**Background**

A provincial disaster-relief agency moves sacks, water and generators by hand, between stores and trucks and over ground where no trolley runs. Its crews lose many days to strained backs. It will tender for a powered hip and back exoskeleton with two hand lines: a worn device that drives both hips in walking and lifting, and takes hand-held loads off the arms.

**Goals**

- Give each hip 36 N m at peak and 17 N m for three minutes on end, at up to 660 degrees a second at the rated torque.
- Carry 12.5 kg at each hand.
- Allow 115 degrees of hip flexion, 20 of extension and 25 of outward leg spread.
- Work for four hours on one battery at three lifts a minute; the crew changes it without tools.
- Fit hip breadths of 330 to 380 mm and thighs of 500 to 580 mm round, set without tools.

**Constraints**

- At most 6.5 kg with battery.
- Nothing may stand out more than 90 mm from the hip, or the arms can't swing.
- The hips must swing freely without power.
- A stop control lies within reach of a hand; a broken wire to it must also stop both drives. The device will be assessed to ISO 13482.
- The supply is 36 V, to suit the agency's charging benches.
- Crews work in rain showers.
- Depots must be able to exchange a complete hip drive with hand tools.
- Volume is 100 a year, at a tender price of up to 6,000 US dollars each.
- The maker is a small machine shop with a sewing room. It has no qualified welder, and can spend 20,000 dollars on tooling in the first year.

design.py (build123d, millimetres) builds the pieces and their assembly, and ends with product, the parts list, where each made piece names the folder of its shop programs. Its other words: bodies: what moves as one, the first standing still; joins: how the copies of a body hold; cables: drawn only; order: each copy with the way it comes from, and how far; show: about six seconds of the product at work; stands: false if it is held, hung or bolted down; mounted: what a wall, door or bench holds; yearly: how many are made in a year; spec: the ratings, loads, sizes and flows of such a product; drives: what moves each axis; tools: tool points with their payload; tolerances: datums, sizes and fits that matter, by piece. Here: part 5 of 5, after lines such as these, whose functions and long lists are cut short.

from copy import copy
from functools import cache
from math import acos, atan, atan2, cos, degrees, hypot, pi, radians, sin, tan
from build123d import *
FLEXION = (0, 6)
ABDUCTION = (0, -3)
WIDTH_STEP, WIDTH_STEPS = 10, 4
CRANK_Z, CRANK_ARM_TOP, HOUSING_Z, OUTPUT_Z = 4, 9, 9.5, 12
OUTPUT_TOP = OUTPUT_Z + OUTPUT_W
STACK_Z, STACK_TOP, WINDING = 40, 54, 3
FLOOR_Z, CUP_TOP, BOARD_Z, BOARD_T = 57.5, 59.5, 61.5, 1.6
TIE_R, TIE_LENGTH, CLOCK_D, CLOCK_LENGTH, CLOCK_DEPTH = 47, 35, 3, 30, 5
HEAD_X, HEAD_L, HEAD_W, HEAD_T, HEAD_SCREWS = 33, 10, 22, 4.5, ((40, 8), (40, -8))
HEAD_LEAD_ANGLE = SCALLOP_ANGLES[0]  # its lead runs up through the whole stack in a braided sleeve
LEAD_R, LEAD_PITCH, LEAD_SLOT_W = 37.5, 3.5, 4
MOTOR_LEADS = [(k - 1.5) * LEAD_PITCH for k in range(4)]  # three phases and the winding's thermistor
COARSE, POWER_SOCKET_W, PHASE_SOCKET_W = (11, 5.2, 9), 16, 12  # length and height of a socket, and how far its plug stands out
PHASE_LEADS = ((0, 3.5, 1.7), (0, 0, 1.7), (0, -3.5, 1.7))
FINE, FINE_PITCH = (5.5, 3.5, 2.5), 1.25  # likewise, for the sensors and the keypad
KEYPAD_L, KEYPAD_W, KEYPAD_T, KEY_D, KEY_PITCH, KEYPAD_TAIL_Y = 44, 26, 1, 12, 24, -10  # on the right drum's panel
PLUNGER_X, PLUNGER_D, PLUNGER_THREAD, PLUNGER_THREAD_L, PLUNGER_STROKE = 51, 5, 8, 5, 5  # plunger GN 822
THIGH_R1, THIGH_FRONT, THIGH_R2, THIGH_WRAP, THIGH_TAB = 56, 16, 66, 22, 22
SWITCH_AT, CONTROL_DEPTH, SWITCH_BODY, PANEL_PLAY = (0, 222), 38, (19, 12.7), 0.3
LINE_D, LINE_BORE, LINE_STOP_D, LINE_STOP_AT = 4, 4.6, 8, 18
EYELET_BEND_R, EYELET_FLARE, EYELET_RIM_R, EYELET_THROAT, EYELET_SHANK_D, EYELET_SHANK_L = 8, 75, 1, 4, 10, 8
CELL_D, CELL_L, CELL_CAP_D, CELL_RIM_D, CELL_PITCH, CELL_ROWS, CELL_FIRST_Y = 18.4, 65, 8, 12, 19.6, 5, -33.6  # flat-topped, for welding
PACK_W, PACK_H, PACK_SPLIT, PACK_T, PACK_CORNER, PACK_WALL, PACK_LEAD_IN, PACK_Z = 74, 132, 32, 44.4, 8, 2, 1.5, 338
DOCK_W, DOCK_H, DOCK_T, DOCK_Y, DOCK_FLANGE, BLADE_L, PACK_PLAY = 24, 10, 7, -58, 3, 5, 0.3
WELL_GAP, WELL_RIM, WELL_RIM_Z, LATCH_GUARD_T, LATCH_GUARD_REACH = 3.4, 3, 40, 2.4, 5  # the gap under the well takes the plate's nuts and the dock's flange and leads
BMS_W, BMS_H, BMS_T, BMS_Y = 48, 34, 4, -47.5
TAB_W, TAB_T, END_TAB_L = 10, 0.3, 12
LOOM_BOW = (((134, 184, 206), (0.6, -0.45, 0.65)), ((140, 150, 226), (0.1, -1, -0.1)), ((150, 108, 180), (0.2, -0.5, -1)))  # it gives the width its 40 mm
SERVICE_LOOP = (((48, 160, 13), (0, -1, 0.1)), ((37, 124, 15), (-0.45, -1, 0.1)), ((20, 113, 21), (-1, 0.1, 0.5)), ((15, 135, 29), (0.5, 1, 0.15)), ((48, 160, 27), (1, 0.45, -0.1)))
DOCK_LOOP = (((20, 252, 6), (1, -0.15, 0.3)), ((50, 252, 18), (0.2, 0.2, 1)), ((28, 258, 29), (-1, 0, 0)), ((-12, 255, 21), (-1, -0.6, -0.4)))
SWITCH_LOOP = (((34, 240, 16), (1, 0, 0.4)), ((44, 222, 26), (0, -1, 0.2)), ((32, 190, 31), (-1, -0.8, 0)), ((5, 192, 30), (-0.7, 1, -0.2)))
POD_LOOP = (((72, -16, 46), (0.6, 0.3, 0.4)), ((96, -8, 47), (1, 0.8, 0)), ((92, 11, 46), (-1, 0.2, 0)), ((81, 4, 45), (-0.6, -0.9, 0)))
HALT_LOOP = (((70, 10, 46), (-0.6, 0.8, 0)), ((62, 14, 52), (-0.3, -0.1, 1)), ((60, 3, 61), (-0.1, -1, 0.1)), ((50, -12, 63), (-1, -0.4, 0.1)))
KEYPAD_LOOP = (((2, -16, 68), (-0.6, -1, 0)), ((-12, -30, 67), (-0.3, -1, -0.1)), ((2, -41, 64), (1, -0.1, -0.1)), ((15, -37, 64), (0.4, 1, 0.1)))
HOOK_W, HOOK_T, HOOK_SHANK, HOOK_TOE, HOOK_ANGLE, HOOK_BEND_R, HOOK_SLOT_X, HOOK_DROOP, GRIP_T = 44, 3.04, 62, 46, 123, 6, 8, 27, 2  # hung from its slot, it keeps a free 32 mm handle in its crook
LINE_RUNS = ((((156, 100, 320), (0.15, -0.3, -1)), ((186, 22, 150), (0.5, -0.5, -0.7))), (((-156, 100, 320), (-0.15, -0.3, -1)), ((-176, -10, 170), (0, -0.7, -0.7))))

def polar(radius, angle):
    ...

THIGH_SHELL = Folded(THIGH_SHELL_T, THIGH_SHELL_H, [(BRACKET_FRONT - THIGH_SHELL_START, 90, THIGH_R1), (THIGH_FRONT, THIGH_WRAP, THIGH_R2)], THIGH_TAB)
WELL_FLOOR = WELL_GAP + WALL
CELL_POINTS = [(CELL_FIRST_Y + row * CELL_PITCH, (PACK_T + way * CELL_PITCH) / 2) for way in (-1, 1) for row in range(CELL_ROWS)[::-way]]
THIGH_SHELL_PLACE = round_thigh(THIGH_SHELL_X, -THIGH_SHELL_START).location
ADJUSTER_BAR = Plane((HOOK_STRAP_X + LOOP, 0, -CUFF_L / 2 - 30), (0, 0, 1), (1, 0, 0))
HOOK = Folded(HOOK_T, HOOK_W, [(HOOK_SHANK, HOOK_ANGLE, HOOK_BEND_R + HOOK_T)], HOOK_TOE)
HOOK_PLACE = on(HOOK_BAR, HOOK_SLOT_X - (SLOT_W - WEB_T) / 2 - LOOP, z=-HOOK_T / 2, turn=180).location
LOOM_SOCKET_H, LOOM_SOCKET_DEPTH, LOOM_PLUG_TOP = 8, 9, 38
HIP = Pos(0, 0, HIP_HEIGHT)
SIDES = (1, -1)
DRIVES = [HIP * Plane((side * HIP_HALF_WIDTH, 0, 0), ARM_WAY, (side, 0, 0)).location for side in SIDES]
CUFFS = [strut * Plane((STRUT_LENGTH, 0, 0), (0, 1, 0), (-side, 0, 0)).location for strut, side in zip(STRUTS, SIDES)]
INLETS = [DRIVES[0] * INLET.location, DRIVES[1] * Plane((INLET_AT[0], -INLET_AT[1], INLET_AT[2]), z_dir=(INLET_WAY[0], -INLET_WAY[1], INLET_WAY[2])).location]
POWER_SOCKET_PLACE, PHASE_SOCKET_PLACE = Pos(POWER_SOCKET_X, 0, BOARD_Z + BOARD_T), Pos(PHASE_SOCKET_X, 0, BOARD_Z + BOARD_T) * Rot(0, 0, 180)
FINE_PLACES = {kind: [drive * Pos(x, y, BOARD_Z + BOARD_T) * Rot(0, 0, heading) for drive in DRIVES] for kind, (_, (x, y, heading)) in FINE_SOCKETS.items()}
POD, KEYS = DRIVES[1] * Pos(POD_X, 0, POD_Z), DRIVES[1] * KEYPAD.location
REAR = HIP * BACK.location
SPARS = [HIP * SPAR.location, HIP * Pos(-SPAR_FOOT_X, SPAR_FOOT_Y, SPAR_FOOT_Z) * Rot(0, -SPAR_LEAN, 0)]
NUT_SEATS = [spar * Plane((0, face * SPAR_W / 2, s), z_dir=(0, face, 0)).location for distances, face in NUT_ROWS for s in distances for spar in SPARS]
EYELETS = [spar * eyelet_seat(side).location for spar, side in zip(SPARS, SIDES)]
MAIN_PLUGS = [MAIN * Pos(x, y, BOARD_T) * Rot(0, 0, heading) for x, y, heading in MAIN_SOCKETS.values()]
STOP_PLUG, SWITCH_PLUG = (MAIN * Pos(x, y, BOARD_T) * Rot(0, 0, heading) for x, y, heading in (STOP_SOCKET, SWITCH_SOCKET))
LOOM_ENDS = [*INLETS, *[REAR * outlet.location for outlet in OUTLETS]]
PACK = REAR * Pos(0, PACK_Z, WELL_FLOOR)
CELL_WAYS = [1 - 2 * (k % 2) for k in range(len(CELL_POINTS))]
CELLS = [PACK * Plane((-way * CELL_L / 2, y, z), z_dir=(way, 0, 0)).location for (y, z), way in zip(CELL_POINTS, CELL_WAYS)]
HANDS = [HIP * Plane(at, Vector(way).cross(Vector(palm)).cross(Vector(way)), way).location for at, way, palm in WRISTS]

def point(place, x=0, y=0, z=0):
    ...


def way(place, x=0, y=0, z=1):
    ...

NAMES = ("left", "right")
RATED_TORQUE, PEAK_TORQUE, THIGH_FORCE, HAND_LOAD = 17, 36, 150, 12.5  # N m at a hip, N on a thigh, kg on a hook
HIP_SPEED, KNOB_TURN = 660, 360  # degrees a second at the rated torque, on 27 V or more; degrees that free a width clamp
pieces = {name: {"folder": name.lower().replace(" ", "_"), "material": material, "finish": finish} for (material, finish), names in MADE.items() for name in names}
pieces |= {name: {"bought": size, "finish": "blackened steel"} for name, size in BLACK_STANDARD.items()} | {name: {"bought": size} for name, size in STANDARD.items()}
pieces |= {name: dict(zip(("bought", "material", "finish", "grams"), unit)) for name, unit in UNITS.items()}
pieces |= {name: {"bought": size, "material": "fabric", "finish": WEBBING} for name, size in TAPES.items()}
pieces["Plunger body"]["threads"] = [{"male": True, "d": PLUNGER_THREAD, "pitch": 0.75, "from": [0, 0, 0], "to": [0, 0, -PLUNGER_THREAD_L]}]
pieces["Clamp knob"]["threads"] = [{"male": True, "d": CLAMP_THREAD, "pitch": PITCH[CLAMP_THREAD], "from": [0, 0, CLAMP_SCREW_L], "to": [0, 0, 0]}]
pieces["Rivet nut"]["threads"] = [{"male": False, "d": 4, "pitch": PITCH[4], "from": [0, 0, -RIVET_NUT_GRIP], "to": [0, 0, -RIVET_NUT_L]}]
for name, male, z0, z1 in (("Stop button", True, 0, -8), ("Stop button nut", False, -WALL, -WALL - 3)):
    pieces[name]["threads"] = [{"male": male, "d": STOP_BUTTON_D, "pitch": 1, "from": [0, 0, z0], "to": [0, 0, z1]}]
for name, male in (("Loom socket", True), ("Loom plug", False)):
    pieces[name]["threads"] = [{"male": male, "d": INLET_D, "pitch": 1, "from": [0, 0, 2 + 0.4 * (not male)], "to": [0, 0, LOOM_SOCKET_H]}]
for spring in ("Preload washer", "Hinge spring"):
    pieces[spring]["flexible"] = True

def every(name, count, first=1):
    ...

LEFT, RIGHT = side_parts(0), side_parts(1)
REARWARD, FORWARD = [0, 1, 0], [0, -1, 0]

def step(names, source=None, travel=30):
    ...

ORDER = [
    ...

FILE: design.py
    {"group": "cells", "steps": [step("Cell holder-1"), *[step(f"@cell {k + 1}", way(PACK, -1, 0, 0), 20) for k in range(len(CELLS))],
                                 step("Cell holder-2", way(PACK, -1, 0, 0), 15), step(every("Cell link", 9)[::2], way(PACK, 1, 0, 0), 10),
                                 step(every("Cell link", 9)[1::2] + every("End tab", 2), way(PACK, -1, 0, 0), 10)]},
    {"group": "protection", "steps": [step("Protection board-1"), step("Pack fuse-1", way(PACK, 0, -1, 0), 10)]},
    {"group": "battery", "steps": [step("Battery case-1"), step("Pack plug-1", REARWARD, 45), step("@protection", REARWARD, 45), step("@cells", REARWARD, 50), step("Battery lid-1", REARWARD), step(every("Battery screw", 4), REARWARD)]},
    {"group": "plate", "steps": [step("Back plate-1"), step(every("Standoff", 4), FORWARD, 15), step([*every("Side gasket", 2), "Top gasket-1"], REARWARD, 10)]},
    {"group": "controller", "steps": [step("Main board-1"), step([*every("Power socket", 3, 3), "Stop socket-1", "Switch socket-1"], REARWARD, 15)]},
    {"group": "lower cover", "steps": [step("Lower cover-1"), step("Power switch-1", REARWARD), *[step(f"Loom socket-{k + 1}", way(LOOM_ENDS[k]), 20) for k in (2, 3)]]},
    {"group": "upper cover", "steps": [step("Upper cover-1"), step("Dock socket-1", FORWARD, 20)]},
    step("Crossmember-1"), *LEFT["frame"], *RIGHT["frame"], step(every("Rivet nut", 4), FORWARD, 12), step(every("Rivet nut", 8, 5), REARWARD, 12),
    step("@plate", FORWARD), step(every("Plate screw", 2), FORWARD), step(every("Strap anchor", 2), FORWARD), step(every("Belt screw", 4), FORWARD),
    step(every("Pad spacer", 2), FORWARD), step("Shoulder bar-1", FORWARD), step(every("Shoulder screw", 2), FORWARD),
    *[part for i, (side, spar) in enumerate(zip(NAMES, SPARS)) for part in (
        step(f"{side.title()} shoulder guide-1", way(spar), 50), step(every("Guide screw", 2, 2 * i + 1), REARWARD), step(f"Lifter bar-{i + 1}", way(spar, -SIDES[i], 0, 0), 55),
        step(f"Line eyelet-{i + 1}", way(EYELETS[i], z=-1), 15), step(f"Line stop-{i + 1}", way(EYELETS[i])))],
    step("@controller", REARWARD), step(every("Main board screw", 4), REARWARD), *[step(f"Power plug-{k + 3}", way(plug, 1, 0, 0), 8) for k, plug in enumerate(MAIN_PLUGS)],
    step("Stop plug-1", way(STOP_PLUG, 1, 0, 0), 8), step("Switch plug-1", way(SWITCH_PLUG, 1, 0, 0), 8),
    step("@lower cover", REARWARD, 50), step("@upper cover", REARWARD, 50), step(every("Rear cover screw", 6), REARWARD, 40),
    *LEFT["on frame"], *RIGHT["on frame"], step("Back cushion-1", FORWARD), step("Belt glide-1", FORWARD), step(["Buckle tongue-1", "Buckle body-1", "Buckle tab-1"], FORWARD),
    step(["Chest buckle tongue-1", "Chest buckle body-1"], FORWARD), *LEFT["sewn"], *RIGHT["sewn"],
    *[{"put": [f"{name}-1"], "in_place": "threaded"} for name in ("Short chest strap", "Long chest strap", "Chest keeper")],
    step("@battery", REARWARD, 50)]
JOINS = [
    *LEFT["joins"], *RIGHT["joins"], *[[name, "Back plate-1", "press"] for name in every("Standoff", 4)],
    *[[nut, f"{NAMES[k % 2].title()} spar-1", "crimp"] for k, nut in enumerate(every("Rivet nut", len(NUT_SEATS)))],
    ["Back cushion-1", "Back plate-1", "glue"],  # by self-adhesive hook-and-loop tape, so that it comes off for washing
    *[[name, "Main board-1", "solder"] for name in (*every("Power socket", 3, 3), "Stop socket-1", "Switch socket-1")],
    *[[f"{kind} plug-{k + 1}", f"{kind} socket-{k + 1}", "press"] for kind, count in (("Power", 5), ("Stop", 1), ("Switch", 1)) for k in range(count)],  # all board plugs are held by their contacts' springs
    *[[f"{kind} plug-1", f"{kind} socket-2", "press"] for kind in ("Keypad", "Halt")], ["Keypad-1", "Right drum cover-1", "glue"],
    ["Top gasket-1", "Back plate-1", "glue"], ["Power switch-1", "Lower cover-1", "snap"], ["Battery case-1", "Upper cover-1", "snap"],
    *[[f"Cell link-{k}", f"Cell-{k + j}", "weld"] for k in range(1, 10) for j in (0, 1)], ["End tab-1", "Cell-1", "weld"], ["End tab-2", "Cell-10", "weld"],  # spot welds
    *[[f"Cell insulator-{k}", f"Cell-{k}", "glue"] for k in range(1, 11)], *[[holder, "Battery case-1", "glue"] for holder in every("Cell holder", 2)], ["Pack fuse-1", "Protection board-1", "solder"],
    ["Protection board-1", "Battery case-1", "glue"], ["Pack plug-1", "Battery case-1", "glue"], ["Dock socket-1", "Upper cover-1", "glue"],
    # The belts and the long chest strap are threaded round their buckles' bars, which grip them at any length; a pull on the spare end tightens each.
    # The sewn loops of the facings and load lifters are captive on their bars.
    ["Long chest strap-1", "Chest buckle tongue-1", "tie"], ["Chest keeper-1", "Long chest strap-1", "sew"], ["Left belt-1", "Belt glide-1", "sew"],  # a bar tack on each side keeps the glide in its place
    *[[a, b, "sew"] for a, b in (  # each goes round the fitting's bar and is sewn to itself
        ("Short chest strap-1", "Chest slider-1"), ("Short chest strap-1", "Chest buckle body-1"), ("Long chest strap-1", "Chest slider-2"))]]


def cable(d, finish, *stations):
    """Stations are (body, place, point, direction), the last two in that place."""
    return {"d": d, "finish": finish, "through": [[body, point(place, *at), way(place, *heading)] for body, place, at, heading in stations]}


def plug_end(body, place, across=0, leaving=1, size=COARSE):
    """The station where a lead leaves (1) or enters (-1) a board's plug."""
    length, height, grip = size
    return body, place, (length / 2 + grip, across, height / 2), (leaving, 0, 0)


def hip_cables(i):
    """The leads in the rear covers lie in loops, long enough to lay a cover beside the frame."""
    side, sign, drive, arm = NAMES[i], SIDES[i], DRIVES[i], f"{NAMES[i]} arm"
    outlet, inlet, hand = LOOM_ENDS[i + 2], INLETS[i], f"{side} hand"
    wires = [(2.2, "red plastic", -4.5), (2.2, "black plastic", 0.5), (1.6, "blue plastic", 4.8)]
    slack = lambda lift: [("frame", REAR, (-sign * x, y, z + lift), (-sign * dx, dy, dz)) for (x, y, z), (dx, dy, dz) in SERVICE_LOOP]
    rear_socket = lambda x, y: ("frame", outlet, (x, y, -LOOM_SOCKET_DEPTH), (0, 0, 1))
    drum_socket = lambda x, y: (arm, inlet, (x, y, -LOOM_SOCKET_DEPTH), (0, 0, -1))
    from_stator = lambda y: [(arm, drive, (-LEAD_R, y, z), (0, 0, 1)) for z in (STACK_TOP + WINDING, CUP_TOP)]
    up_the_stack = [(arm, drive, (*polar(TIE_R + 0.6, HEAD_LEAD_ANGLE), z), (0, 0, 1)) for z in (OUTPUT_TOP - 3, FLOOR_Z - 4)]
    return [
        cable(6, "black rubber", ("frame", outlet, (0, 0, LOOM_PLUG_TOP), (0, 0, 1)), *[("frame", HIP, (sign * x, y, z), (sign * dx, dy, dz)) for (x, y, z), (dx, dy, dz) in LOOM_BOW], (arm, inlet, (0, 0, LOOM_PLUG_TOP), (0, 0, -1))),
        *[cable(d, finish, plug_end("frame", MAIN_PLUGS[i], y), *slack(0.55 * y), rear_socket(0, 0.55 * y)) for d, finish, y in wires],
        *[cable(d, finish, drum_socket(0.55 * y, 0), (arm, drive, (63, sign * 12 + 0.6 * y, 51), (-0.55, -sign * 0.4, 0.75)), (arm, drive, (46, 0.8 * y, 62.6), (-1, 0, 0.25)), plug_end(arm, drive * POWER_SOCKET_PLACE, y, -1))
          for d, finish, y in wires],
        *[cable(1.5, "black plastic", *from_stator(y), plug_end(arm, drive * PHASE_SOCKET_PLACE, across, -1)) for y, (_, across, _) in zip(MOTOR_LEADS, PHASE_LEADS)],
        cable(1.2, "white plastic", *from_stator(MOTOR_LEADS[-1]), plug_end(arm, FINE_PLACES["Thermistor"][i], 0, -1, FINE)),
        cable(1.4, "grey plastic", (arm, drive, (HEAD_X + HEAD_L / 2 + 2, HEAD_W / 2, HOUSING_Z - 1.5), (0, 1, 0.3)), (arm, drive, (40.6, 18, 11.5), (0.1, 1, 0.7)), *up_the_stack, plug_end(arm, FINE_PLACES["Encoder"][i], 0, -1, FINE)),
        *[cable(1.2, "yellow plastic", plug_end("frame", STOP_PLUG, x), ("frame", REAR, (3 + x, 140, 11), (0.3, -1, 0)), *slack(4.6 + 0.7 * x)[2:], rear_socket(3 * x, 0)) for x in (-1, 1) * i],
        *[cable(1.2, "yellow plastic", drum_socket(0, 3 * x), *[(arm, drive, (px, py, pz + 0.7 * x), heading) for (px, py, pz), heading in POD_LOOP], (arm, POD, (0, 2 * x, -18), (0, 0, 1))) for x in (-1, 1) * i],
        *[cable(1.2, "white plastic", (arm, POD, (-4, 3, -18), (0, 0, -1)), *[(arm, drive, *station) for station in HALT_LOOP], plug_end(arm, FINE_PLACES["Halt"][i], 0, -1, FINE))] * i,
        *[cable(1, "grey plastic", (arm, KEYS, (0, KEYPAD_TAIL_Y, 0), (0, -0.3, -1)), *[(arm, drive, *station) for station in KEYPAD_LOOP], plug_end(arm, FINE_PLACES["Keypad"][i], 0, -1, FINE))] * i,
        cable(LINE_D, "black fabric", *[("frame", EYELETS[i], (0, 0, z), (0, 0, -1)) for z in (LINE_STOP_AT, EYELET_THROAT)],
              *[(hand, HIP, at, heading) for at, heading in LINE_RUNS[i]], (hand, HANDS[i] * ADJUSTER_BAR.location, (-24, 0, 0), (1, 0, 0)))]


def balance_lead(k, height):
    """From a link, along the cell holder's face between the two rows of links, to the protection board."""
    side, y, z = CELL_WAYS[k], *[(a + b) / 2 for a, b in zip(*CELL_POINTS[k:k + 2])]
    x = side * (CELL_L / 2 + TAB_T + 0.4)
    run = [(x, y + 3, min(max(height, z - TAB_W / 2 + 0.5), z + TAB_W / 2 - 0.5)), (x, y - 9, height), (x, BMS_Y + 5, height)]
    return cable(0.8, "white plastic", *[("frame", PACK, at, (0, -1, 0)) for at in run], ("frame", PACK, (side * BMS_W / 2, BMS_Y, height), (-side, 0, 0)))

# Supply: ten 18650 cells in series, 36 V and 108 Wh -> 25 A fuse and protection board, which reads each cell and a thermistor -> dock -> main board.
#   The pack is taken out and charged through its plug. Walking with 5 N m rms, or three lifts a minute, takes 22 W from it on average, so it lasts 4.4 h; a lift draws 17 A at most.
# Main board: 20 A fuse -> VBAT. VBAT -> 0.5 A fuse -> power switch -> step-down converter -> 3.3 V 0.2 A for controller, inertial sensor, CAN and a buzzer, which warns of a flat pack or a hot drive.
#   VBAT -> high-side switch -> VDRIVE, 36 V, with a clamp diode, and a chopper that burns what the drives give back to a full pack. The switch's gate current stays on the board, and runs through two transistors:
#   only the running controller holds one on, and only the stop loop the other. That loop leads 5 mA from behind the power switch by the yellow leads, through the right loom and the stop button's first contact.
#   The button, a broken or earthed wire, the power switch and a reset by the watchdog each cut both drives in 40 ms. The controller reads the loop and VDRIVE, and after a stop it gives no torque until a key is pressed.
#   Second channel: the button's other contact goes by a white lead to the right driver's break input, which turns its bridge off; it reports that over CAN, and the controller lets go of the switch.
# Each hip: VDRIVE and CAN -> inner leads -> M12 socket -> loom -> M12 socket -> inner leads -> driver board, where two step-down converters make 12 V 0.1 A for the gate drivers and 3.3 V 0.1 A.
#   The bridge, laid out for 30 A, feeds the stator by three leads of 0.5 mm2, 9.3 A rated and 21.3 A peak, at 40 kHz from 190 uF beside it; at 9.3 A the rail ripples by 0.7 V, and 1.1 A of ripple is left in the loom.
#   Three amplifiers read its shunts about mid-supply, 50 counts an ampere. The rotor's encoder sits on the board's underside, over the magnet.
#   The hip's own angle comes from the read head under the gear housing, by the grey lead, so it is known at once after any stop. The right board also reads the keypad and lights its lights.
#   There is no brake and no fan. The 7 W of that duty warm a drum by 14 K; 17 N m make 45 W, which its metal takes up for 4 min. Thermistors in the winding and beside the bridge then turn the assist down.
CABLES = [
    *hip_cables(0), *hip_cables(1),
    *[cable(d, finish, ("frame", PACK, (y, DOCK_Y - DOCK_H / 2 - DOCK_FLANGE, WELL_GAP / 2 - WELL_FLOOR), (0, -1, 0)), ("frame", PACK, (y, -PACK_H / 2 - 4, WELL_GAP / 2 - WELL_FLOOR), (0, -1, 0)),
            *[("frame", REAR, (px, py + 0.7 * y, pz), heading) for (px, py, pz), heading in DOCK_LOOP], plug_end("frame", MAIN_PLUGS[2], y, -1))
      for d, finish, y in ((2.8, "red plastic", -4.5), (2.8, "black plastic", 0.5), (1.6, "blue plastic", 4.8))],
    *[cable(1.2, "red plastic", plug_end("frame", SWITCH_PLUG, -x), *[("frame", REAR, (px, py, pz + 0.7 * x), heading) for (px, py, pz), heading in SWITCH_LOOP],
            ("frame", REAR, (-3.5 * x, SWITCH_AT[1] - 2.4, CONTROL_DEPTH - 15), (0, 1, 0))) for x in (-1, 1)],
    *[balance_lead(k, height) for k, height in enumerate((18.6, 19, 20.4, 21, 22.2, 23.4, 24, 25.4, 25.8))],
    *[cable(2.2, finish, ("frame", PACK, (-CELL_L / 2 - TAB_T - 1.1, y - END_TAB_L + TAB_W / 2, z), (0, -1, 0)), ("frame", PACK, (-BMS_W / 2, BMS_Y - 1, z), (1, 0, 0)))
      for finish, (y, z) in (("black plastic", CELL_POINTS[0]), ("red plastic", CELL_POINTS[-1]))],
    *[cable(d, finish, ("frame", PACK, (x, BMS_Y - BMS_T / 2, 22), (0, -1, 0)), ("frame", PACK, (x, DOCK_Y, DOCK_T + BLADE_L + 1), (0, 0, -1)))
      for d, finish, x in ((2.2, "red plastic", -6), (2.2, "black plastic", 6), (1.6, "blue plastic", 0))]]


def pose(seconds, hips, spread=(0, 0), tilt=0, reach=(0, 0), **more):
    move = {name.replace("_", " "): value for name, value in more.items()}
    for i, side in enumerate(NAMES):
        move |= {f"{side} hip": hips[i] - FLEXION[i], f"{side} abduction": spread[i] - ABDUCTION[i], f"{side} cuff tilt": SIDES[i] * tilt, f"{side} hand line.lean": reach[i]}
    return {"move": move, "seconds": seconds}


FREED, LOCKED = ({f"{side}_{joint}": value * free for side in NAMES for joint, value in (("lock", PLUNGER_STROKE), ("clamp", KNOB_TURN))} for free in (1, 0))
SHOW = [
    pose(0.4, FLEXION, (3, 3), reach=(0, 14), **FREED), pose(0.5, (0, 0), (3, 3), reach=(8, 20), left_width=2 * WIDTH_STEP, right_width=2 * WIDTH_STEP),
    pose(0.3, (0, 0), reach=(8, 20), **LOCKED), *[pose(0.55, hips, tilt=4, reach=reach) for hips, reach in (((35, -15), (4, 28)), ((-15, 35), (24, 16))) * 2],
    pose(0.5, (10, 10), (14, 14), reach=(40, 48)), pose(1, (95, 95), (16, 16), 10, (52, 60)), pose(0.9, (0, 0), (3, 3), reach=(30, 38)),
    pose(0.3, (0, 0), (3, 3), reach=(8, 20), **FREED), pose(0.5, FLEXION, ABDUCTION, left_width=0, right_width=0), pose(0.3, FLEXION, ABDUCTION, **LOCKED)]

product = {
    "name": "Powered hip and back exoskeleton with hand lines", "yearly": 100, "pieces": pieces,
    "bodies": {"frame": ["Crossmember-1"]} | LEFT["bodies"] | RIGHT["bodies"], "joins": JOINS,
    **{key: LEFT[key] + RIGHT[key] for key in ("joints", "couples", "stops")},
    "drives": [{"joint": f"{side} hip", "by": [f"Stator-{i + 1}", f"Rotor-{i + 1}"], "rated": RATED_TORQUE, "peak": PEAK_TORQUE, "speed": HIP_SPEED, "brake": False} for i, side in enumerate(NAMES)],
    "tools": [{"on": f"Hook-{i + 1}", "at": point(hand * HOOK_PLACE * HOOK.at(1, HOOK_TOE / 2)), "payload_kg": HAND_LOAD} for i, hand in enumerate(HANDS)],
    "cables": CABLES, "order": ORDER,
    "tolerances": {"together": [["Gear housing", "Stop block"]]},  # the stop pins' holes are reamed through the bare housing and its block in one pass, and the two stay a tagged pair
    "stands": False, "mounted": ["Back plate-1"],  # the wearer holds it by the cushion, and by the belt and the shoulder straps, which pull beside the spars
    "show": SHOW,
    "spec": {"grams": 5300, "volts": 36,
             "loads": [{"joint": f"{side} hip", "newton_metres": PEAK_TORQUE} for side in NAMES]
             + [{"on": f"Thigh shell-{i + 1}", "newtons": THIGH_FORCE, "way": way(cuff, 0, -1, 0), "at": point(cuff * THIGH_SHELL_PLACE * THIGH_SHELL.at(1, THIGH_FRONT / 2))} for i, cuff in enumerate(CUFFS)]}}
